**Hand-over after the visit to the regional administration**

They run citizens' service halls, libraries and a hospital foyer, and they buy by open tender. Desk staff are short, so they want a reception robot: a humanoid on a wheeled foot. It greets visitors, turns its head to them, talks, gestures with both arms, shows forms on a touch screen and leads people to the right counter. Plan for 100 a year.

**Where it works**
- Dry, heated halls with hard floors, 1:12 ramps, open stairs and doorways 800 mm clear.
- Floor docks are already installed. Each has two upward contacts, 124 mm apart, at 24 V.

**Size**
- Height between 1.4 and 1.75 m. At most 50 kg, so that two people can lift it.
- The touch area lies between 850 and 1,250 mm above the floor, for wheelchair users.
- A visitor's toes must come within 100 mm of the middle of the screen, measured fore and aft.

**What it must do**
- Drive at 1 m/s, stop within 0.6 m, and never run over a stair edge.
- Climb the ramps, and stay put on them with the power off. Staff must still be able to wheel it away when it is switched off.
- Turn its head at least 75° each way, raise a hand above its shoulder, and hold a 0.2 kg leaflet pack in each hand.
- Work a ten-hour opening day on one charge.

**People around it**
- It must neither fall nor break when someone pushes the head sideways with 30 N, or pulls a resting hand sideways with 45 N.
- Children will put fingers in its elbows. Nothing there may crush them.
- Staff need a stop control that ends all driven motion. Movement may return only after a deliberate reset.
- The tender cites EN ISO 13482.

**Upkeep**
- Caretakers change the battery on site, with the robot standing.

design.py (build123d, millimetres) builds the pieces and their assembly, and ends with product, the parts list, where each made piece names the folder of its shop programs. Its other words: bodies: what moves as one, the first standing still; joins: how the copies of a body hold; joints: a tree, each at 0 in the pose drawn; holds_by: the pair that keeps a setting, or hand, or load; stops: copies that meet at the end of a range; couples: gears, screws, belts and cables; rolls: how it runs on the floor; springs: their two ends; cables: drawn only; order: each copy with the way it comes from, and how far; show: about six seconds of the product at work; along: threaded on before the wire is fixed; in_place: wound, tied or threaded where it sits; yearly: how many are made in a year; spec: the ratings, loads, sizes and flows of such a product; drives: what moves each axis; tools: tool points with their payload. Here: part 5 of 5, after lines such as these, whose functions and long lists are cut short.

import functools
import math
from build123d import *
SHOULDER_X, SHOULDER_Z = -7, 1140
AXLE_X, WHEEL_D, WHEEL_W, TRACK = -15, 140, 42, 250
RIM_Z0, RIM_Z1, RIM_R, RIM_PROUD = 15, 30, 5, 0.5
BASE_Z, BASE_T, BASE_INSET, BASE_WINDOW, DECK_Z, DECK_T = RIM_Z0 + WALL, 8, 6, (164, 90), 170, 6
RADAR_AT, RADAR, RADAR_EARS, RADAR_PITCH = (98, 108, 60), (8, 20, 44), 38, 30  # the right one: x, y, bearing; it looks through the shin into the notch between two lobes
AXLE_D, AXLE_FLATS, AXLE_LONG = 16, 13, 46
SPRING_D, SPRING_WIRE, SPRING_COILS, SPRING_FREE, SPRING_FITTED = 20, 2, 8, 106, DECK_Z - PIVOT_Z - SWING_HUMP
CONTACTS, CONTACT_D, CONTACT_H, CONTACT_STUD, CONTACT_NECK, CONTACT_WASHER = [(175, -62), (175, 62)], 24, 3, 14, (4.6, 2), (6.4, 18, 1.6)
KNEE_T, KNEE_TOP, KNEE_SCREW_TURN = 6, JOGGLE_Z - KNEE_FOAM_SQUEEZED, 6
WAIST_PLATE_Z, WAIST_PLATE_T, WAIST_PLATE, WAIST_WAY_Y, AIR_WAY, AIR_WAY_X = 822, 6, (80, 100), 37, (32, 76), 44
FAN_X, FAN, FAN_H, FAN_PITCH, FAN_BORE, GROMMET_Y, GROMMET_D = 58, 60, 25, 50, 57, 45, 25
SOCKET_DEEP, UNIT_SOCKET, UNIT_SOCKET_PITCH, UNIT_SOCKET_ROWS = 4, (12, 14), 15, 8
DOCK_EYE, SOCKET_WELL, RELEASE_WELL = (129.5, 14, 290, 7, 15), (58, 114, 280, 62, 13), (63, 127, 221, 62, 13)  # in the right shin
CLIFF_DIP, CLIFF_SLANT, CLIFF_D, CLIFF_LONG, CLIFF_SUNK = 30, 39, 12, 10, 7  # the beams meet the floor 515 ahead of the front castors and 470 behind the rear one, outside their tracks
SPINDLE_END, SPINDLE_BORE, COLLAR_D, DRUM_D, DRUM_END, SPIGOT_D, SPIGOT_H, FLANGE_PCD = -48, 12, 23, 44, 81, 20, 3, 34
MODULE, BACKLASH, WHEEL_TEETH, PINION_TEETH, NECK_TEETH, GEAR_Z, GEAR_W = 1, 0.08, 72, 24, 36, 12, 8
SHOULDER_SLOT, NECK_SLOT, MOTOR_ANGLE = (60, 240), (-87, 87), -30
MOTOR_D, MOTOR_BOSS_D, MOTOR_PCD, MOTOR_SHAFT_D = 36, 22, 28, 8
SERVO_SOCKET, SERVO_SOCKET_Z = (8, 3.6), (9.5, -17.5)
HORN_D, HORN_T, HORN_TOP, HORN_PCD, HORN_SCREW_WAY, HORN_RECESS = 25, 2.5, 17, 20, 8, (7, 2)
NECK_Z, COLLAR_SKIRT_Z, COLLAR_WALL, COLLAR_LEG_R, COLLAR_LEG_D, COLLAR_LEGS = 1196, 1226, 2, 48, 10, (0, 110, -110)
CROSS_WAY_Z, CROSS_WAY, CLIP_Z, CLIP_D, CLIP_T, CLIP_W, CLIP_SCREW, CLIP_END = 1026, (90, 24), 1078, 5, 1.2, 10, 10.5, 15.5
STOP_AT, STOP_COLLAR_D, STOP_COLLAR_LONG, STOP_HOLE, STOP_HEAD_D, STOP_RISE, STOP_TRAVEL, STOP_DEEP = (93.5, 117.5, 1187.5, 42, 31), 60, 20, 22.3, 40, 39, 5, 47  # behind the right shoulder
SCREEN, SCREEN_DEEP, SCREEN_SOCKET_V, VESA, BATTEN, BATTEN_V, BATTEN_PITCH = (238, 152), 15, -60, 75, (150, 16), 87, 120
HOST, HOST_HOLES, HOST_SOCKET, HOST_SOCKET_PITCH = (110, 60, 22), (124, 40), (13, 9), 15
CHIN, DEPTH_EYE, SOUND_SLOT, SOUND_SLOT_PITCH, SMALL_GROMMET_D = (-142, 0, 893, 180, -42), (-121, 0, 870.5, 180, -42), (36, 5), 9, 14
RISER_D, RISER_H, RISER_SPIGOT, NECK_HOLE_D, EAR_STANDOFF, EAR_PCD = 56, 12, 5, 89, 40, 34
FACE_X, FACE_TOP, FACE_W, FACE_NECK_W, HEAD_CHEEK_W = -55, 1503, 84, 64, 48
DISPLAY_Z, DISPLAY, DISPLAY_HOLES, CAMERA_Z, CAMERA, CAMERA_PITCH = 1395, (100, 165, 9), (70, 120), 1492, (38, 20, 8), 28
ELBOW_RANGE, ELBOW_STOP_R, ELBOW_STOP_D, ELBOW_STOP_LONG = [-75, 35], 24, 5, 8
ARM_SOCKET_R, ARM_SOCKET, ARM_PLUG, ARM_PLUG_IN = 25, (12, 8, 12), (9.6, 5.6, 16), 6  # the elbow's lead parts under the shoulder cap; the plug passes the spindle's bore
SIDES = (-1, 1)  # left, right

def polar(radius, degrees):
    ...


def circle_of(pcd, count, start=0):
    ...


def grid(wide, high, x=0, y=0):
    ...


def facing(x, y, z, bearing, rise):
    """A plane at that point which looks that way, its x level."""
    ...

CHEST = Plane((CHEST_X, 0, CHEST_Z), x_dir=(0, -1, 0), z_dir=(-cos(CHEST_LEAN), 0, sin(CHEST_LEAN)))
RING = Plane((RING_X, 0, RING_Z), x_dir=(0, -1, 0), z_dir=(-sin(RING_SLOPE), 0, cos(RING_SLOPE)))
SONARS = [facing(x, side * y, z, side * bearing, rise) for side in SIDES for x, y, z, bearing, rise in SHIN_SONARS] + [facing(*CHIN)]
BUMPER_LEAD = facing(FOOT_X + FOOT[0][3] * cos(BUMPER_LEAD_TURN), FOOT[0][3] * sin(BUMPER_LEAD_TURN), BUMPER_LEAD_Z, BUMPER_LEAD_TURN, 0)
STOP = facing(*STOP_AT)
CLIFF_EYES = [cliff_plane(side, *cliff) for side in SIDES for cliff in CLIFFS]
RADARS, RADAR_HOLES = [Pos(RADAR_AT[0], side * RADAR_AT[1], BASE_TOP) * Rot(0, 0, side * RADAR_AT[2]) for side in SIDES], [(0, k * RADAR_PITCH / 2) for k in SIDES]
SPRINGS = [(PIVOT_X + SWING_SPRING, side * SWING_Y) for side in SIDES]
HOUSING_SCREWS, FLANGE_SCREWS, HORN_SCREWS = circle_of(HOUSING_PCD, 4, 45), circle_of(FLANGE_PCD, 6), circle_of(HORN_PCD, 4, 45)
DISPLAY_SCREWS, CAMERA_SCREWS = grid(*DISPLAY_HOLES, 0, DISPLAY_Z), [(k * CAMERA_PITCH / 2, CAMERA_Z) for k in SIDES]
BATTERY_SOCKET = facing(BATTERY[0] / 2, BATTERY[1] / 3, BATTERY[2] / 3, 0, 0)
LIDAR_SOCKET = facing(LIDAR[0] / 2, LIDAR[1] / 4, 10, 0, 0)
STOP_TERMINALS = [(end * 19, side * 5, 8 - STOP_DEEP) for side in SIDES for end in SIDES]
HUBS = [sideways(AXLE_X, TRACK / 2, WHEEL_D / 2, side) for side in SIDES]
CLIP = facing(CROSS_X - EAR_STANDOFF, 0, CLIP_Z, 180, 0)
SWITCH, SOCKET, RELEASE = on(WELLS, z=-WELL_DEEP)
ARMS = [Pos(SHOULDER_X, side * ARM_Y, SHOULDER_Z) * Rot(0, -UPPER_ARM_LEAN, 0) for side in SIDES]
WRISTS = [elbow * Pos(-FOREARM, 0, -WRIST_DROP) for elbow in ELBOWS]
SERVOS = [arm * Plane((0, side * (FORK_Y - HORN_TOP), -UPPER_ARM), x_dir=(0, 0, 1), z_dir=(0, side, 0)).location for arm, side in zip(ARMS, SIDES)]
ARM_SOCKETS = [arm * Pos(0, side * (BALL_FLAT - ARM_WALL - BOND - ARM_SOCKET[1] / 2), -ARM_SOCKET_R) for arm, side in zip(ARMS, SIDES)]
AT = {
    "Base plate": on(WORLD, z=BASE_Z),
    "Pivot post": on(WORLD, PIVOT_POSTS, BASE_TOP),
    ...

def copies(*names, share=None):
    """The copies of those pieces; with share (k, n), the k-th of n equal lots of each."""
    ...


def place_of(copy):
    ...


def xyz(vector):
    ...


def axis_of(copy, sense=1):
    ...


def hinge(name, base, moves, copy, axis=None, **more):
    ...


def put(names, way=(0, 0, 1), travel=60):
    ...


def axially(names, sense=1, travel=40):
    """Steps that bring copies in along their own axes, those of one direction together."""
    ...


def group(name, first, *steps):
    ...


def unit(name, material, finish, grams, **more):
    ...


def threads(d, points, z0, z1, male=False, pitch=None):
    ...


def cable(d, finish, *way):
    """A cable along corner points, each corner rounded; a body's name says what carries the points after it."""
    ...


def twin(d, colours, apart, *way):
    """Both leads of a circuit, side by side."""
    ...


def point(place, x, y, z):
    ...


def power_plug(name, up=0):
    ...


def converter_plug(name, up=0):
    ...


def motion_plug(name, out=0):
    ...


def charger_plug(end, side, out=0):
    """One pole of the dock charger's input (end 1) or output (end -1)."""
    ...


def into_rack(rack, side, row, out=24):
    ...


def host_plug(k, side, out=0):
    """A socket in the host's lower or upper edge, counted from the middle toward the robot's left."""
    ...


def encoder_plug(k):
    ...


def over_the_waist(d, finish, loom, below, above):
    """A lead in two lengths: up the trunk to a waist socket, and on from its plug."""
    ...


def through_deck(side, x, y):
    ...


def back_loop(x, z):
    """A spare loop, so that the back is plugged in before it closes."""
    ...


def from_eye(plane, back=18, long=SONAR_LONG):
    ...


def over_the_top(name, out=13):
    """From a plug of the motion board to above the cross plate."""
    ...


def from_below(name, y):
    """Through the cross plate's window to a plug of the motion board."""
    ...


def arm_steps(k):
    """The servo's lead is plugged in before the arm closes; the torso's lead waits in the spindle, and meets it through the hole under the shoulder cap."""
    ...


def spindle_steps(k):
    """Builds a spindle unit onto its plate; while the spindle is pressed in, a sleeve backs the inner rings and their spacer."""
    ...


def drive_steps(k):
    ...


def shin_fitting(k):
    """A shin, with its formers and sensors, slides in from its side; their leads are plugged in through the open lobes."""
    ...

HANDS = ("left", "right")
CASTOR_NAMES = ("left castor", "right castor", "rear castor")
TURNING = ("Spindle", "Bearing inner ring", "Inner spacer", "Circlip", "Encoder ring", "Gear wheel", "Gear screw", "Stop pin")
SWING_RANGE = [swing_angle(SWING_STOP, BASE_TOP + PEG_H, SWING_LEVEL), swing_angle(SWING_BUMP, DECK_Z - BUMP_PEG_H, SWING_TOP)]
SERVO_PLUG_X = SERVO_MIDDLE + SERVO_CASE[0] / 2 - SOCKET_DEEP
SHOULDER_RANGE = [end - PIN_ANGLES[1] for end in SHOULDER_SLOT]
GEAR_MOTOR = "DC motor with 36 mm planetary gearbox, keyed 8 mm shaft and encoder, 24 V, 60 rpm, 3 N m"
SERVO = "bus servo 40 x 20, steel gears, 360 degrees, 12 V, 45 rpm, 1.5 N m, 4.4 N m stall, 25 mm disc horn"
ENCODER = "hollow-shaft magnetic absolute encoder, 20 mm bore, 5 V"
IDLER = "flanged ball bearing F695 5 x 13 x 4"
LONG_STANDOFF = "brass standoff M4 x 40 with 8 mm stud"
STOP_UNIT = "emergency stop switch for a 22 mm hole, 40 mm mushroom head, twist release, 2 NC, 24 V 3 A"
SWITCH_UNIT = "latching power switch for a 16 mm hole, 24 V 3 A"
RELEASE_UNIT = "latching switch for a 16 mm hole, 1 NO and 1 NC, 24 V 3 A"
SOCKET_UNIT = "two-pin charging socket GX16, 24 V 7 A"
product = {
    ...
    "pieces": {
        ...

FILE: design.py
        "Dock receiver": unit("infrared docking receiver 18 mm, 5 V", "plastic", "black plastic", 5),
        "Depth camera": unit("time-of-flight depth camera 18 mm, USB, 5 V 1 W", "plastic", "black plastic", 8),
        "Main switch": unit(SWITCH_UNIT, "stainless steel 304", "stainless steel", 14, threads=threads(16, [(0, 0)], 0, -15, True, 1)),
        "Main switch button": unit(SWITCH_UNIT, "stainless steel 304", "stainless steel", 2.3),
        "Main switch nut": unit(SWITCH_UNIT, "nickel brass", "nickel", 2.4, threads=threads(16, [(0, 0)], 0, 3, pitch=1)),
        "Release switch": unit(RELEASE_UNIT, "stainless steel 304", "stainless steel", 14, threads=threads(16, [(0, 0)], 0, -15, True, 1)),
        "Release switch button": unit(RELEASE_UNIT, "stainless steel 304", "stainless steel", 2.3),
        "Release switch nut": unit(RELEASE_UNIT, "nickel brass", "nickel", 2.4, threads=threads(16, [(0, 0)], 0, 3, pitch=1)),
        "Charging socket": unit(SOCKET_UNIT, "zinc alloy, nickel plated", "nickel", 12, threads=threads(16, [(0, 0)], 0, 11.5, True, 1)),
        "Charging socket nut": unit(SOCKET_UNIT, "brass, nickel plated", "nickel", 1.4, threads=threads(16, [(0, 0)], 0, 2, pitch=1)),
        "Band screw": {"bought": "ISO4762 M4x10"},
        "Cheek screw": {"bought": "ISO4762 M6x10"},
        "Neck deck screw": {"bought": "ISO4762 M4x8"},
        "Cross plate screw": {"bought": "ISO4762 M4x8"},
        "Clip standoff": unit(LONG_STANDOFF, "brass", "brass", 14, threads=threads(4, [(0, 0)], 0, -8, True) + threads(4, [(0, 0)], EAR_STANDOFF, EAR_STANDOFF - 9)),
        "Cable clip": unit("nylon P-clip 5 mm, 10 wide, M4, black", "pa6", "black plastic", 0.6),
        "Clip screw": {"bought": "ISO4762 M4x8"},
        "Housing screw": {"bought": "ISO4762 M3x10"},
        "Bearing inner ring": {"bought": "BEARING 6804"},
        "Bearing outer ring": {"bought": "BEARING 6804"},
        "Encoder reader": unit(ENCODER, "FR4 in a potted case", "black plastic", 10),
        "Encoder ring": unit(ENCODER, "steel and ferrite", "steel", 9),
        "Retainer screw": {"bought": "ISO4762 M3x14"},
        "Circlip": unit("shaft circlip DIN 471 20 x 1.2, groove 19 x 1.3", "spring steel", "blackened spring steel", 1.3, flexible=True),
        "Gear screw": {"bought": "ISO4762 M4x16"},
        "Stop pin": unit("hardened dowel pin 6 m6 x 20, steel, ISO 8734", "hardened steel, 60 HRC", "ground steel", 4.4),
        "Shoulder motor": unit(GEAR_MOTOR, "steel and zinc", "grey zinc steel", 409, threads=threads(3, circle_of(MOTOR_PCD, 4, 45), 0, -7)),
        "Shoulder motor shaft": unit(GEAR_MOTOR, "steel C45", "steel", 11),
        "Motor screw": {"bought": "ISO4762 M3x8"},
        "Pinion key": unit("parallel key DIN 6885 A 2 x 2 x 14", "steel C45", "steel", 0.4),
        "Pinion set screw": {"bought": "ISO4026 M4x4"},
        "Servo": unit(SERVO, "aluminium and steel", "black paint", 72),
        "Servo horn": unit(SERVO, "aluminium", "aluminium", 5, threads=threads(3, HORN_SCREWS, HORN_TOP, HORN_TOP - HORN_T)),
        "Neck servo screw": {"bought": "ISO4762 M4x8"},
        "Neck pinion screw": {"bought": "ISO4762 M3x8"},
        "Collar screw": {"bought": "TAPPING 4.2x16"},
        "Ring screw": {"bought": "ISO4762 M3x8"},
        "Microphone array": unit("four-microphone array module, USB, 5 V", "plastic", "black plastic", 10),
        "Batten screw": {"bought": "TAPPING 4.2x13"},
        "Touch screen": unit("10.1 inch touch monitor, VESA 75, 12 V 6 W", "glass and steel", "#0d1117 plastic", 620, threads=threads(4, grid(VESA, VESA), 0, 5.5)),
        "Screen screw": {"bought": "ISO4762 M4x6"},
        "Host computer": unit("Android host computer with audio amplifier, 12 V 8 W", "aluminium", "dark grey paint", 190),
        "Host stud": {"bought": "STUD M3x10"},
        "Host nut": {"bought": "ISO10511 M3"},
        "Small grommet": unit("push-in rubber grommet for a 14 mm hole, 9 mm bore, 2 mm panel", "rubber", "black rubber", 1.1, flexible=True),
        "Loudspeaker": unit("loudspeaker 2 inch, square frame, 4 ohm 5 W", "steel, ferrite and paper", "black paint", 105),
        "Loudspeaker screw": {"bought": "ISO7380 M3x8"},
        "Loudspeaker nut": {"bought": "ISO10511 M3"},
        "Wing screw": {"bought": "ISO4762 M4x6"},
        "Back frame screw": {"bought": "ISO4762 M4x8"},
        "Back plate screw": {"bought": "TAPPING 4.2x16"},
        "Stop button": unit(STOP_UNIT, "pa6", "black plastic", 14, threads=threads(22, [(0, 0)], -13, -0.5, True, 1.5)),
        "Stop button head": unit(STOP_UNIT, "pa6", "red plastic", 14),
        "Stop button nut": unit(STOP_UNIT, "pa6", "grey plastic", 4, threads=threads(22, [(0, 0)], 0, 6, pitch=1.5)),
        "Stop button contacts": unit(STOP_UNIT, "pa6", "grey plastic", 28),
        "Head screw": {"bought": "ISO4762 M4x25"},
        "Face display": unit("7 inch display module, 5 V 2 W", "glass and steel", "black plastic", 210, threads=threads(3, grid(*DISPLAY_HOLES), 0, 5.5)),
        "Camera": unit("USB camera module, 5 V 1 W", "plastic", "black plastic", 12, threads=threads(3, [(y, 0) for y, _ in CAMERA_SCREWS], 0, 5.5)),
        "Face screw": {"bought": "ISO4762 M3x8"},
        "Ear standoff": unit(LONG_STANDOFF, "brass", "brass", 14, threads=threads(4, [(0, 0)], 0, -8, True) + threads(4, [(0, 0)], EAR_STANDOFF, EAR_STANDOFF - 9)),
        "Ear screw": {"bought": "ISO7380 M4x10"},
        "Ear lens": unit("pressed glass bull's-eye lens 50 mm, dark tinted", "glass", "#101b2b plastic", 18),
        "Arm screw": {"bought": "ISO4762 M4x12"},
        "Cradle screw": {"bought": "ISO4762 M4x45"},
        "Idler nut": {"bought": "ISO4032 M4"},
        "Idler inner ring": unit(IDLER, "bearing steel", "steel", 0.8),
        "Idler outer ring": unit(IDLER, "bearing steel", "steel", 2),
        "Idler spacer": unit("spacer ring 5.1 x 8 x 1.5, hardened and ground", "hardened steel", "steel", 0.35),
        "Idler screw": unit("shoulder screw 5 x 8, M4, 12.9", "alloy steel 12.9", "blackened steel", 3.7, threads=threads(4, [(0, 0)], -1.4, -8, True)),
        "Elbow stop": {"bought": "ISO4026 M5x8"},
        "Horn screw": {"bought": "ISO4762 M3x8"},
        "Forearm screw": {"bought": "ISO7380 M3x5"},
        "Upper shell screw": {"bought": "ISO7380 M3x6"},
        "Hand screw": {"bought": "TAPPING 3.5x32"},
    },
    "bodies": {
        "chassis": ["Base plate-1"],
        **{f"{name} swing arm": copies("Swing arm", "Pivot bush", "Guide screw", "Axle clamp", "Clamp screw", "Hub motor stator", share=(k, 2)) + [f"Peg-{7 + k}"] for k, name in enumerate(HANDS)},
        **{f"{name} wheel": copies("Hub motor rotor", "Tyre", share=(k, 2)) for k, name in enumerate(HANDS)},
        **{f"{name} fork": [f"Castor fork-{k + 1}"] for k, name in enumerate(CASTOR_NAMES)},
        **{f"{name} wheel": [f"Castor wheel-{k + 1}"] for k, name in enumerate(CASTOR_NAMES)},
        **{f"{name} pinion": copies("Shoulder motor shaft", "Shoulder pinion", "Pinion key", "Pinion set screw", share=(k, 2)) for k, name in enumerate(HANDS)},
        **{f"{name} upper arm": copies(*TURNING, "Servo", share=(k, 3)) + copies(
            "Arm link", "Arm screw", "Servo cradle", "Cradle screw", "Idler nut", "Idler screw", "Idler spacer", "Idler inner ring", "Left upper shell", "Right upper shell",
            "Arm rib", "Arm sleeve", "Arm socket", "Arm plug", "Upper shell screw", "Shoulder cap", share=(k, 2)) for k, name in enumerate(HANDS)},
        **{f"{name} forearm": [f"Servo horn-{k + 1}", f"{name.title()} hand-1"] + copies(
            "Elbow fork", "Forearm tube", "Idler outer ring", "Elbow stop", "Horn pilot", "Horn screw", "Left forearm shell", "Right forearm shell", "Forearm screw", "Hand screw",
            "Elbow cap", share=(k, 2)) for k, name in enumerate(HANDS)},
        "neck pinion": ["Servo horn-3"] + copies("Neck pinion", "Neck pinion screw"),
        "head": copies(*TURNING, share=(2, 3)) + copies("Head riser", "Head frame", "Head screw", "Face display", "Camera", "Face screw", "Visor", "Ear standoff", "Left helmet",
                                                        "Right helmet", "Helmet rib", "Ear bezel", "Ear screw", "Ear lens"),
        "fan rotor": ["Fan rotor-1"],
        "stop button": ["Stop button head-1"],
        "switch button": ["Main switch button-1"],
        "release button": ["Release switch button-1"],
    },
    "joins": [
        *[["Column-1", plate, "weld"] for plate in copies("Column foot", "Rack plate", "Knee plate", "Waist plate")],
        *[[rack, plate, "weld"] for rack in copies("Rack plate") for plate in copies("Column foot", "Knee plate")],
        *[[copy, "Column-1", "tie"] for copy in copies("Cable tie")],
        *[[copy, "Base plate-1", "glue"] for copy in copies("Sill")],
        *[[skid, strap, "glue"] for skid in copies("Battery skid") for strap in copies("Battery strap")],
        *[[copy, f"Lobe former-{k + 1}", "glue"] for k in range(3) for copy in copies("Lobe pin", "Lobe magnet", share=(k, 3))],
        *[[copy, "Base plate-1", "magnet"] for copy in copies("Lobe magnet")],
        *[[rib, hip, "glue"] for rib in copies("Front hip rib", "Rear hip rib") for hip in copies("Left hip", "Right hip")],
        *[[copy, "Back-1", "glue"] for copy in copies("Shoulder rib", "Stop collar")],
        *[[copy, "Chest-1", "glue"] for copy in copies("Side rib")],
        *[[copy, "Screen carrier-1", "press"] for copy in copies("Host stud")],
        *[[copy, f"{name.title()} shin-1", "glue"] for k, name in enumerate(HANDS) for copy in copies("Flank former", "Nose former", "Cliff hood", share=(k, 2))],
        *[[f"Arm socket-{k + 1}", f"{name.title()} upper shell-{k + 1}", "glue"] for k, name in enumerate(HANDS)],
        *[[a, b, "glue"] for first, second in (  # double-sided tape, which lets go for service
            ("Ear lens", "Ear bezel"), ("Visor", "Face display"), ("Grille", "Chest ring"), ("Microphone array", "Chest"), ("Battery pad", "Battery"), ("Knee foam", "Knee plate"),
            ("Bumper strip", "Rim pan"))
          for a, b in zip(copies(first), copies(second))],
        *[[a, b, how] for first, second, how in (
            ("Forearm tube", "Elbow fork", "weld"), ("Stop pin", "Gear wheel", "press"), ("Idler outer ring", "Elbow fork", "press"), ("Hub motor stator", "Axle clamp", "clamp"),
            ("Encoder ring", "Spindle", "glue"), ("Lobe former", "Lobe cover", "glue"), ("Left hip", "Right hip", "glue"), ("Left upper shell", "Right upper shell", "glue"),
            ("Arm rib", "Left upper shell", "glue"), ("Arm rib", "Right upper shell", "glue"), ("Helmet rib", "Left helmet", "glue"), ("Back frame", "Back", "glue"),
            ("Arm sleeve", "Left upper shell", "glue"), ("Arm sleeve", "Right upper shell", "glue"), ("Cliff sensor", "Cliff hood", "glue"))
          for a, b in zip(copies(first), copies(second))],
        *[[copy, f"Swing arm-{k // 2 + 1}", "press"] for k, copy in enumerate(copies("Pivot bush"))],

        *[[copy, f"Spindle-{k // 2 + 1}", "press"] for k, copy in enumerate(copies("Bearing inner ring"))],
        *[[copy, f"{shell}-1", "glue"] for copy, shell in zip(copies("Sonar", "Dock receiver", "Depth camera", "Button well", "Chest batten"), (
            "Left shin", "Left shin", "Right shin", "Right shin", "Chest", "Right shin", "Chest", "Back", "Right shin", "Right shin", "Chest", "Chest"))],
        *[[copy, f"{HANDS[k % 2].title()} forearm shell-{k // 2 + 1}", "snap"] for k, copy in enumerate(copies("Elbow cap"))],
        *[[f"Shoulder cap-{k + 1}", f"{name.title()} upper shell-{k + 1}", "snap"] for k, name in enumerate(HANDS)],
    ],
    "joints": [
        *[joint for k, name in enumerate(HANDS) for joint in (
            hinge(f"{name} suspension", "chassis", f"{name} swing arm", f"Swing arm-{k + 1}", [0, -1, 0], range=SWING_RANGE),
            hinge(f"{name} wheel", f"{name} swing arm", f"{name} wheel", f"Tyre-{k + 1}", [0, -1, 0]),
            hinge(f"{name} shoulder", "chassis", f"{name} upper arm", f"Spindle-{k + 1}", [0, 1, 0], range=SHOULDER_RANGE),
            hinge(f"{name} pinion", "chassis", f"{name} pinion", f"Shoulder pinion-{k + 1}", [0, 1, 0]),
            hinge(f"{name} elbow", f"{name} upper arm", f"{name} forearm", f"Elbow fork-{k + 1}", [0, 1, 0], range=ELBOW_RANGE))],
        hinge("neck", "chassis", "head", "Spindle-3", range=list(NECK_SLOT)),
        hinge("neck pinion", "chassis", "neck pinion", "Neck pinion-1"),
        *[joint for k, name in enumerate(CASTOR_NAMES) for joint in (
            hinge(f"{name} swivel", "chassis", f"{name} fork", f"Castor fork-{k + 1}"), hinge(f"{name} wheel", f"{name} fork", f"{name} wheel", f"Castor wheel-{k + 1}", [0, -1, 0]))],
        hinge("fan", "chassis", "fan rotor", "Fan rotor-1"),
        *[{"name": name, "type": "slide", "on": "chassis", "moves": name, "at": xyz(place_of(head).position), "axis": axis_of(head, -1), "range": [0, travel], "holds_by": [head, body]}
          for name, head, body, travel in (("stop button", "Stop button head-1", "Stop button-1", STOP_TRAVEL), ("switch button", "Main switch button-1", "Main switch-1", 2.5),
                                           ("release button", "Release switch button-1", "Release switch-1", 2.5))],
    ],
    "stops": [
        *[stop for k, name in enumerate(HANDS) for stop in (
            {"joint": f"{name} suspension", "at": SWING_RANGE[0], "between": [f"Swing arm-{k + 1}", f"Peg-{k + 1}"]},
            {"joint": f"{name} suspension", "at": SWING_RANGE[1], "between": [f"Swing arm-{k + 1}", f"Bump peg-{k + 1}"]},
            *[{"joint": f"{name} elbow", "at": end, "between": [f"Elbow stop-{k + 1}", f"Arm link-{k + 1}"]} for end in ELBOW_RANGE],
            *[{"joint": f"{name} shoulder", "at": end, "between": [f"Stop pin-{k + 1}", f"Cheek-{k + 1}"]} for end in SHOULDER_RANGE])],
        *[{"joint": "neck", "at": end, "between": ["Stop pin-3", "Neck deck-1"]} for end in NECK_SLOT],
    ],
    "couples": [
        *[{"follows": f"{name} pinion", "drive": f"{name} shoulder", "ratio": -WHEEL_TEETH / PINION_TEETH, "between": [f"Shoulder pinion-{k + 1}", f"Gear wheel-{k + 1}"]}
          for k, name in enumerate(HANDS)],
        {"follows": "neck pinion", "drive": "neck", "ratio": -WHEEL_TEETH / NECK_TEETH, "between": ["Neck pinion-1", "Gear wheel-3"]},
    ],
    "springs": [{"copy": f"Wheel spring-{k + 1}", "from": [f"{name} swing arm", [*SPRINGS[k], DECK_Z - SPRING_FITTED]], "to": ["chassis", [*SPRINGS[k], DECK_Z]]} for k, name in enumerate(HANDS)],
    "rolls": {"along": [-1, 0, 0], "wheels": [[f"{name} wheel", copy] for name, copy in zip(HANDS + CASTOR_NAMES, copies("Tyre", "Castor wheel"))]},
    "drives": [
        *[drive for k, name in enumerate(HANDS) for drive in (
            {"joint": f"{name} wheel", "by": [f"Hub motor stator-{k + 1}", f"Hub motor rotor-{k + 1}"], "rated": 3, "peak": 8, "speed": 820, "brake": True},
            {"joint": f"{name} shoulder", "by": [f"Shoulder motor-{k + 1}", f"Shoulder motor shaft-{k + 1}"], "rated": 8, "peak": 12, "speed": 90},
            {"joint": f"{name} elbow", "by": [f"Servo-{k + 1}", f"Servo horn-{k + 1}"], "rated": 1.5, "peak": 4.4, "speed": 69})],
        {"joint": "neck", "by": ["Servo-3", "Servo horn-3"], "rated": 2.7, "peak": 7.9, "speed": 60},
    ],
    "tools": [{"on": f"{name.title()} hand-1", "at": xyz(point(WRISTS[k], -70, 0, 15)), "payload_kg": 0.2} for k, name in enumerate(HANDS)],
    # Rails. Battery 24 V, 30 Ah -> 30 A fuse on the power board. Charging: socket, or dock contacts -> step-up charger 29.4 V, 3 A -> diode -> 5 A fuse -> battery.
    # Logic 24 V, 3 A, through the main switch: fan, relay coils, wheel brakes, and the converter board's 12 V, 3 A (navigation computer, host, screen) and 5 V, 3 A (sensors, face).
    # Motors 24 V, 25 A at peak, through two relays in series, each fed by one contact of the stop button; the second contact also feeds the precharge relay and the brakes' relay.
    #   Each motor relay holds itself by its coil's current, so it stays off after a stop until the navigation computer sets it. Its RUN line, a charger in the socket or the brake release drops them all.
    #   At each reset it proves that the first relay is open, closes it alone to prove that the second and the precharge are, precharges, and closes the second.
    # Wheels, 20 A fuse, 2.5 mm2: the driver takes 2 x 4.2 A rated and 2 x 8 A peak; phases, Hall sensors and encoders go straight to it, and the bumper strip halts it.
    # Wheel brakes, 2 x 0.25 A from the converter board, lifted only while the robot drives. Stopped, switched off or flat, their springs give 57 N against the 38 N of a 1 in 12 ramp.
    #   The release switch lifts them from the battery, past main switch and stop button, so that staff can wheel the robot; the computer shuts down with a tenth of the charge left for that.
    # Speeds: 1 m/s ahead on the level (stops in 0.45 m), 0.5 m/s on a ramp (0.3 m), 0.3 m/s astern, 30 degrees a second on the spot. The driver brakes with 2 N m a wheel at most.
    # Torso, 10 A fuse, 1.5 mm2 on doubled ways of the waist connector: the motion board takes 4 A, 9 A peak. It has a bridge limited to 2.1 A, a relay that shorts the motor without power, and the
    #   motor encoder for each shoulder, three spindle encoders, and 12 V, 3 A and the buffered half-duplex bus for each of three servos; serial link to the host.
    # Navigation computer: CAN to the wheel driver; lidar ahead, a radar in each flank, four sonars, four cliff sensors, the dock's receiver.
    # Host: screen, two loudspeakers, microphones, chest sonar, depth camera, face display and camera; Ethernet to the navigation computer.
    # The harness parts at the waist and in each shoulder. On each board, only plugs with the same pins are of one kind.
    # Each entry is one lead, of one core or several; the housings of the plugs on boards and units are left out
    "cables": [
        *twin(4.5, ("black", "red"), (-2, 5, 0), *[point(AT["Battery"][0] * BATTERY_SOCKET.location, 0, 0, out) for out in (-SOCKET_DEEP, 18)], (151, 34, 200), power_plug("battery", 27),
              power_plug("battery")),
        *twin(3.5, ("black", "red"), (3.5, 3, 3), power_plug("wheels"), power_plug("wheels", 30), (80, -66, 270), *into_rack(1, -1, 3)),
        cable(3.5, "red", power_plug("converters"), power_plug("converters", 12), converter_plug("supply", 12) + (24, -30, 0), converter_plug("supply", 12), converter_plug("supply")),
        cable(3.5, "red", converter_plug("foot logic"), converter_plug("foot logic", 50), (-64, -68, 266), *into_rack(0, -1, 2)),
        cable(3.5, "grey", power_plug("status"), power_plug("status", 38), (60, -84, 250), *into_rack(0, -1, 1, 40)),
        *twin(2.4, ("red", "black"), (3.5, 0, 2), power_plug("socket"), power_plug("socket", 34), (70, 56, 262), point(SOCKET, 0, 0, -26), point(SOCKET, 0, 0, -15)),
        *twin(2.4, ("orange", "yellow"), (3, 0, 2.5), power_plug("release"), power_plug("release", 24), (64, 24, 224), point(RELEASE, 0, 0, -52), point(RELEASE, 0, 0, -33)),
        *[cable(2.4, colour, (x, y, RIM_Z0 + CONTACT_STUD), (x, y, charger_plug(1, side).Z), charger_plug(1, side, 24), charger_plug(1, side))
          for (x, y), side, colour in zip(CONTACTS, SIDES, ("red", "black"))],
        *[cable(2.4, colour, charger_plug(-1, side), charger_plug(-1, side, 24), (20, y, 52), (22, side * 72, 146), *through_deck(side, 5, -2), (10, side * 48, 204), (70, side * 40, 206), (90, side * 30, 228),
                power_plug("dock", 28) + (0, 2 * side, 0), power_plug("dock") + (0, 2 * side, 0)) for (x, y), side, colour in zip(CONTACTS, SIDES, ("red", "black"))],
        *twin(1.4, ("black", "red"), (1.6, 0, 0.8), power_plug("fan"), power_plug("fan", 20), (FAN_X + 8, -42, 260), (FAN_X + 8, -42, KNEE_TOP - 13), (FAN_X + 8, -FAN / 2, KNEE_TOP - 13)),
        *[lead for k, (name, side) in enumerate(zip(HANDS, SIDES)) for lead in (
            cable(4.5, "black", f"{name} swing arm", point(HUBS[k], 0, 0, -AXLE_LONG) - (1.6, 0, 0), (AXLE_X - 1.6, side * 61, WHEEL_D / 2), "chassis", (AXLE_X + 20, side * 63, 122),
                  *through_deck(side, -2, 0), (-4, side * 80, 226), *into_rack(1, side, 0, 26)),
            cable(3, "grey", f"{name} swing arm", point(HUBS[k], 0, 0, -AXLE_LONG) + (2.3, 0, 0), (AXLE_X + 2.3, side * 61, WHEEL_D / 2), "chassis", (AXLE_X + 26, side * 63, 122),
                  *through_deck(side, 1, -4), (0, side * 66, 246), *into_rack(1, side, 1, 18)),
            cable(2.4, "red", f"{name} swing arm", point(HUBS[k], 0, 0, -AXLE_LONG) + (1, 0, 3), (AXLE_X + 1, side * 66, WHEEL_D / 2 + 3), "chassis", (AXLE_X + 12, side * 66, 122),
                  *through_deck(side, -6, 2), (-50, side * 68, 220), converter_plug(f"{name} brake", 22), converter_plug(f"{name} brake")),
            cable(2, "grey", point(RADARS[k], 0, 0, RADAR[2] - SOCKET_DEEP), point(RADARS[k], 0, 0, 74), (58, side * 68, 116), (14, side * 75, 140), *through_deck(side, 2, 4), (-22, side * 68, 234),
                  *into_rack(0, side, 0, 16)),
            cable(2.4, "grey", *from_eye(SONARS[2 * k]), (-130, side * 22, 205), (-76, side * 62, 280), *into_rack(0, side, 3)),
            cable(2.4, "grey", *from_eye(SONARS[2 * k + 1]), (62, side * 70, 326), (0, side * 76, 318), *into_rack(0, side, 4, 30)),
            cable(2, "grey", *from_eye(CLIFF_EYES[2 * k], 10, CLIFF_SUNK + CLIFF_LONG), (-62, side * 60, 340), *into_rack(0, side, 6)),
            cable(2, "grey", *from_eye(CLIFF_EYES[2 * k + 1], 7, CLIFF_SUNK + CLIFF_LONG), (76, side * 50, 340), (50, side * 80, 332), (0, side * 80, 326), *into_rack(0, side, 5, 30)))],
        cable(3, "grey", *into_rack(1, -1, 7, 28)[::-1], *into_rack(0, -1, 7, 28)),
        cable(3, "grey", *[point(AT["Lidar"][0] * LIDAR_SOCKET.location, 0, 0, out) for out in (-SOCKET_DEEP, 14)], (-104, 26, 130), (-127, 34, 160), (-127, 34, 205), (-84, 66, 246),
              *into_rack(0, 1, 1)),
        *twin(1.2, ("yellow", "black"), (-0.8, 1.1, 0.6), *[point(BUMPER_LEAD.location, 0, up, out) for up, out in ((0, RIM_PROUD), (0, -28), (20, -28))], (-152, -42, 56), (-127, -34, 160),
              (-127, -34, 205), (-84, -74, 238), (0, -88, 256), *into_rack(1, -1, 2, 30)),
        cable(2.4, "grey", *from_eye(facing(*DOCK_EYE)), (66, 58, 308), (10, 68, 308), *into_rack(0, 1, 2, 28)),
        *[lead for k, colour in zip(SIDES, ("black", "red")) for lead in over_the_waist(
            3, colour, (-1, -1.6 * k, -2), [power_plug("torso motors") + (0, 2.5 * k, 0), power_plug("torso motors", 22) + (0, 2.5 * k, 2 * k), (60, -56, 220 + 2 * k), (-1.6 * k, -54, 220 + 2 * k)],
            [(-1.6 * k, -WAIST_WAY_Y + 8, 960), *from_below("supply", 2 * k)])],
        *[lead for k, (u, v, w) in zip((-2.7, -0.9, 0.9, 2.7), STOP_TERMINALS) for lead in over_the_waist(
            1.6, "yellow", (-1, k, 1.2), [power_plug("stop") + (k, 0, 0), power_plug("stop", 14) + (k, 0, 0), (60, -62, 212 + k), (k, -60, 212 + k)],
            [*back_loop(k, k), (84 + k, 68, 1120), point(STOP.location, 1.5 * u, v - 22, w), point(STOP.location, 1.5 * u, v, w), point(STOP.location, u, v, w)])],
        *[lead for k, colour in zip(SIDES, ("red", "orange")) for lead in over_the_waist(
            1.6, colour, (-1, k, 3.1), [power_plug("switch") + (k, 0, 0), power_plug("switch", 12) + (k, 0, 0), (60, -66, 208 + k), (k, -64, 208 + k)],
            [*back_loop(k - 5, k - 6), (76 + k, 64, 1186), (62, 16, 1190 + k), point(SWITCH, 2 * k - 2, 0, -40), point(SWITCH, 2 * k - 2, 0, -33)])],
        *over_the_waist(3.5, "red", (1, -2.3, -1.5), [converter_plug("torso logic"), converter_plug("torso logic", 50), (-62, 58, 260), (-2, 58, 260)],
                        [(-2, WAIST_WAY_Y - 4, 945), host_plug(-1, -1, 34), host_plug(-1, -1)]),
        *over_the_waist(4, "blue", (1, 2, -1), [*into_rack(0, 1, 7, 20)[::-1], (4, 58, 345)], [(2, WAIST_WAY_Y, 955), host_plug(-2, -1, 34), host_plug(-2, -1)]),
        cable(3, "black", *from_eye(facing(*DEPTH_EYE), 5), (-70, -8, 880), (-66, -24, 950), host_plug(2, -1, 34), host_plug(2, -1)),
        cable(3, "black", host_plug(0, -1), host_plug(0, -1, SOCKET_DEEP - SCREEN_SOCKET_V - HOST[1] / 2), point(CHEST.location, 0, SCREEN_SOCKET_V, SOCKET_DEEP - SCREEN_DEEP)),
        *[cable(2, "red", host_plug(-3 * side, -1), host_plug(-3 * side, -1, 24), point(speaker, 0, 0, -48), point(speaker, 0, 0, -32)) for speaker, side in zip(AT["Loudspeaker"], SIDES[::-1])],
        cable(2.4, "grey", host_plug(1, -1), host_plug(1, -1, 28), *from_eye(SONARS[-1], 56)[::-1]),
        cable(3, "black", host_plug(0, 1), host_plug(0, 1, 64), point(RING.location, 0, 0, -25), point(RING.location, 0, 0, SOCKET_DEEP)),
        cable(3, "grey", host_plug(-3, 1), host_plug(-3, 1, 18), (10, 70, 1084), (45, 72, 1108), (104, 72, 1108), motion_plug("host", 14), motion_plug("host")),
        cable(5, "black", host_plug(-1, 1), host_plug(-1, 1, 30), point(CLIP.location, 0, -28, CLIP_D / 2 + CLIP_T), point(CLIP.location, 0, 10, CLIP_D / 2 + CLIP_T),
              "head", (0, -1.6, NECK_Z + SPINDLE_END - 12), (0, -1.6, DISPLAY_Z), (FACE_X - SOCKET_DEEP, 0, DISPLAY_Z)),
        cable(3, "black", host_plug(-2, 1), host_plug(-2, 1, 24), point(CLIP.location, -6, -28, 2 * CLIP_D), point(CLIP.location, -6, 10, 2 * CLIP_D),
              "head", (0, 2.6, NECK_Z + SPINDLE_END - 12), (0, 2.6, CAMERA_Z), (FACE_X - SOCKET_DEEP, 0, CAMERA_Z)),
        *[cable(3.5, "red", point(motor, 0, -7, -115), point(motor, 0, -7, -137), (motor.position.X / 2, -side * 24, 1045), *from_below(f"{name} motor", -side * 24))
          for motor, side, name in zip(AT["Shoulder motor"], SIDES, HANDS)],
        cable(3, "grey", *over_the_top("left encoder"), (44, -39.5, 1174), (44, -39.5, SHOULDER_Z), encoder_plug(0)),
        cable(3, "grey", *over_the_top("right encoder", 17), (40, 52, 1170), (-50, 52, 1170), (-50, 39.5, SHOULDER_Z), encoder_plug(1)),
        cable(3, "grey", *over_the_top("neck encoder", 21), (44, 0, 1178), (44, 0, encoder_plug(2).Z), encoder_plug(2)),
        cable(3, "black", *over_the_top("neck servo", 21), (30, 44, 1176), (-54, 44, 1176), point(AT["Servo"][2], SERVO_PLUG_X, 0, SERVO_SOCKET_Z[1])),
        *[lead for k, (name, side) in enumerate(zip(HANDS, SIDES)) for lead in (
            cable(3, "black", *over_the_top(f"{name} elbow", 13 + 4 * k), (44, side * 14, 1174), (44, side * 14, SHOULDER_Z), (SHOULDER_X, side * 14, SHOULDER_Z), f"{name} upper arm",
                  point(ARMS[k], 0, -side * 30, 0), point(ARMS[k], 0, 0, 34), point(ARM_SOCKETS[k], 0, 0, ARM_SOCKET_R + 14), point(ARM_SOCKETS[k], 0, 0, ARM_PLUG[2] - ARM_PLUG_IN)),
            cable(3, "black", f"{name} upper arm", *[point(ARM_SOCKETS[k], 0, 0, -ARM_SOCKET[2] - down) for down in (0, 8)], point(SERVOS[k], 130, 0, SERVO_SOCKET_Z[0]),
                  point(SERVOS[k], SERVO_PLUG_X, 0, SERVO_SOCKET_Z[0])))],
    ],
    "order": [
        {"put": ["Base plate-1"]},
        put(copies("Pivot post", "Deck post") + copies("Peg")[:2]), *axially(copies("Base screw")), put(copies("Sill")),
        *drive_steps(0), *drive_steps(1),
        *[step for k, name in enumerate(CASTOR_NAMES) for step in (
            group(name, f"Castor bracket-{k + 1}", put(copies("Castor head", "Castor fork", "Castor wheel", share=(k, 3)), (0, 0, -1), 90), put(f"Castor nut-{k + 1}")),
            {"put": [f"@{name}"], "path": [[-30, 0, 0], [0, 0, 120]][k // 2:]})],
        *axially(copies("Bracket screw")),
        group("pan", "Rim pan-1", put(copies("Dock contact"), (0, 0, -1)), put(copies("Contact washer")), put(copies("Contact nut"))), put("@pan", (0, 0, -1)),
        *axially(copies("Pan screw")),  # the last screws from below: the bare chassis lies on its side for them
        {"put": ["Bumper strip-1"], "in_place": "wound"}, put(copies("Radar")), put(copies("Radar screw")), put("Dock charger-1"), put(copies("Charger screw")),
        group("lidar", "Lidar bracket-1", put("Lidar-1"), *axially(copies("Lidar screw"), travel=15)), put("@lidar", travel=160), put(copies("Lidar bracket screw")),
        put(copies("Wheel spring"), travel=100),
        group("stirrups", "Battery skid-1", put(copies("Battery strap"), (0, 0, -1), 100), put("Battery skid-2", travel=100)),
        group("deck", "Deck-1", put(copies("Peg")[2:5] + copies("Bump peg"), (0, 0, -1)), put(copies("Deck screw")[:5]), put("@stirrups", (0, 0, -1)), *axially(copies("Strap screw")),
              put(copies("Grommet")[:2])),
        put("@deck", travel=120), put(copies("Deck screw")[6:]),
        put(copies("Board standoff")[:8]), put(copies("Power board", "Converter board")), put(copies("Board screw")[:8]),
        group("column", "Column-1", put("Column foot-1", (0, 0, -1)), *axially(copies("Rack plate")), put("Knee plate-1", travel=450), put("Waist plate-1"),
              put(copies("Grommet")[2:]), put("Knee foam-1", travel=450), *axially(["Fan frame-1", "Fan rotor-1"], travel=10), *axially(copies("Fan screw")),
              put(copies("Waist power socket", "Waist signal socket"), (0, 0, -1), 30), put(copies("Waist socket nut"))),
        put("@column"), put(copies("Column screw")),
        *axially(copies("Navigation computer", "Wheel driver")), *axially(copies("Rack screw")), {"put": copies("Cable tie"), "in_place": "tied"},
        group("hips", "Left hip-1", put(copies("Front hip rib", "Rear hip rib"), (0, 1, 0)), put("Right hip-1", (0, 1, 0))),
        put("@hips", travel=450), put("Waist band-1"), put(copies("Band screw")),
        *[group(f"spindle {k + 1}", f"Gear wheel-{k + 1}", *axially([f"Stop pin-{k + 1}"], -1), *axially([f"Spindle-{k + 1}"], travel=80), *axially(copies("Gear screw", share=(k, 3))))
          for k in range(3)],
        *[step for k, name in enumerate(HANDS) for step in (
            group(f"{name} cheek", f"Cheek-{k + 1}", *axially(copies("Shoulder motor", "Shoulder motor shaft", share=(k, 2)), -1), *axially(copies("Motor screw", share=(k, 2))),
                  *axially([f"Pinion key-{k + 1}"], travel=10), *spindle_steps(k), *axially([f"Shoulder pinion-{k + 1}"]), *axially([f"Pinion set screw-{k + 1}"], travel=15)),
            {"put": [f"@{name} cheek"], "path": [[0, 0, 30], [0, SIDES[k] * 200, 0]]}, put(copies("Cheek screw")[k::2]))],
        group("cross plate", "Cross plate-1", *axially(["Clip standoff-1"]), *axially(["Cable clip-1"]), *axially(["Clip screw-1"])),
        put("@cross plate", (1, 0, 0), 90), *axially(copies("Cross plate screw")),
        *axially(copies("Board standoff")[8:]), *axially(["Motion board-1"]), *axially(copies("Board screw")[8:]),
        group("neck", "Neck deck-1", put(["Servo-3", "Servo horn-3"], (-1, 0, 0)), *axially(copies("Neck servo screw")), *spindle_steps(2), put("Neck pinion-1"),
              put(copies("Neck pinion screw")), put("Neck collar-1", travel=100), *axially(copies("Collar screw"))),
        put("@neck"), put(copies("Neck deck screw")),
        {"put": copies("Waist power plug", "Waist signal plug"), "path": [[0, 0, 40], [-150, 0, 0]]},  # the torso's harness is laid now, and the elbows' leads are threaded out through the spindles
        group("screen", "Screen carrier-1", *axially(copies("Host stud"), -1), *axially(["Small grommet-1"], travel=15), *axially(["Host computer-1"]), *axially(copies("Host nut")),
              *axially(["Touch screen-1"]), *axially(copies("Screen screw")), *axially(copies("Loudspeaker")), *axially(copies("Loudspeaker screw")), *axially(copies("Loudspeaker nut"))),
        group("chest", "Chest-1", *axially(copies("Chest batten"), -1), *axially(["Chest ring-1"]), *axially(copies("Ring screw")), *axially(["Microphone array-1"]),
              *axially(["Grille-1"]), *axially(["Sonar-5", "Depth camera-1"]), put("@screen", -CHEST.z_dir, 200), *axially(copies("Batten screw")), put(copies("Side rib"), (1, 0, 0))),
        put("@chest", (-1, 0, 0), 200), *axially(copies("Wing screw")),
        group("stop", "Stop collar-1", *axially(["Stop button-1", "Stop button head-1"], travel=50), *axially(["Stop button nut-1"]), *axially(["Stop button contacts-1"], -1)),
        group("switch", "Button well-1", *axially(["Main switch-1", "Main switch button-1"], travel=70), *axially(["Main switch nut-1"])),
        group("back", "Back-1", put("Back frame-1", (-1, 0, 0), 150), put(copies("Shoulder rib"), (-1, 0, 0)), put("@stop", STOP.z_dir, 80), put("@switch", (1, 0, 0), 80)),
        put("@back", (1, 0, 0), 150), *axially(copies("Back frame screw"), travel=90), put("Back plate-1", (1, 0, 0)), *axially(copies("Back plate screw")),
        put("Head riser-1"),
        group("face", "Head frame-1", *axially(copies("Face display", "Camera")), *axially(copies("Face screw")), *axially(["Visor-1"]), *axially(copies("Ear standoff"))),
        put("@face"), put(copies("Head screw")),
        group("left helmet", "Left helmet-1", put("Helmet rib-1", (0, 1, 0))), put("@left helmet", (0, -1, 0), 130), put("Right helmet-1", (0, 1, 0), 130),
        *axially(copies("Ear bezel")), *axially(copies("Ear screw")), *axially(copies("Ear lens")),
        *arm_steps(0), *arm_steps(1),
        group("socket", "Button well-2", *axially(["Charging socket-1"], -1), *axially(["Charging socket nut-1"])),
        group("release", "Button well-3", *axially(["Release switch-1", "Release switch button-1"], travel=70), *axially(["Release switch nut-1"])),
        *shin_fitting(0), *shin_fitting(1), *axially(copies("Knee screw")),
        {"put": copies("Shin screw")[:2], "path": [[0, 0, 120], [-250, 0, 0]]}, put(copies("Shin screw")[2:], travel=300),
        group("battery", "Battery-1", *axially(["Battery pad-1"])), put("@battery", (1, 0, 0), 400), put("Peg-6", (1, 0, 0)), put("Deck screw-6", travel=20),
        *[step for k, turn in enumerate((0, 120, 240)) for step in (
            group(f"lobe {k + 1}", f"Lobe former-{k + 1}", put(copies("Lobe pin", "Lobe magnet", share=(k, 3)), (0, 0, -1), 20), put(f"Lobe cover-{k + 1}")),
            {"put": [f"@lobe {k + 1}"], "path": [[0, 0, 70], xyz((*polar(200, turn), 0))]})],
    ],
    "show": [
        {"move": {"roll": 400, "neck": 25}, "seconds": 1.5},
        {"move": {"right shoulder": 95, "right elbow": 30, "left shoulder": -10}, "seconds": 1.2},
        {"move": {"right elbow": -15}, "seconds": 0.7},
        {"move": {"right elbow": 30}, "seconds": 0.7},
        {"move": {"right shoulder": 0, "right elbow": 0, "left shoulder": 75, "left elbow": -60, "neck": -65}, "seconds": 1.6},
        {"move": {"roll": 800, "left shoulder": 0, "left elbow": 0, "neck": 0}, "seconds": 1.5},
    ],
    "spec": {
        "size": [None, None, 1550],
        "grams": 46000,
        "volts": 24, "watts": 57, "run_hours": 10,
        "loads": [{"on": "Left hand-1", "newtons": 45, "way": [0, -1, 0]}, {"on": "Left helmet-1", "newtons": 30, "way": [0, 1, 0]}],  # a harder push tips the robot
    },
}
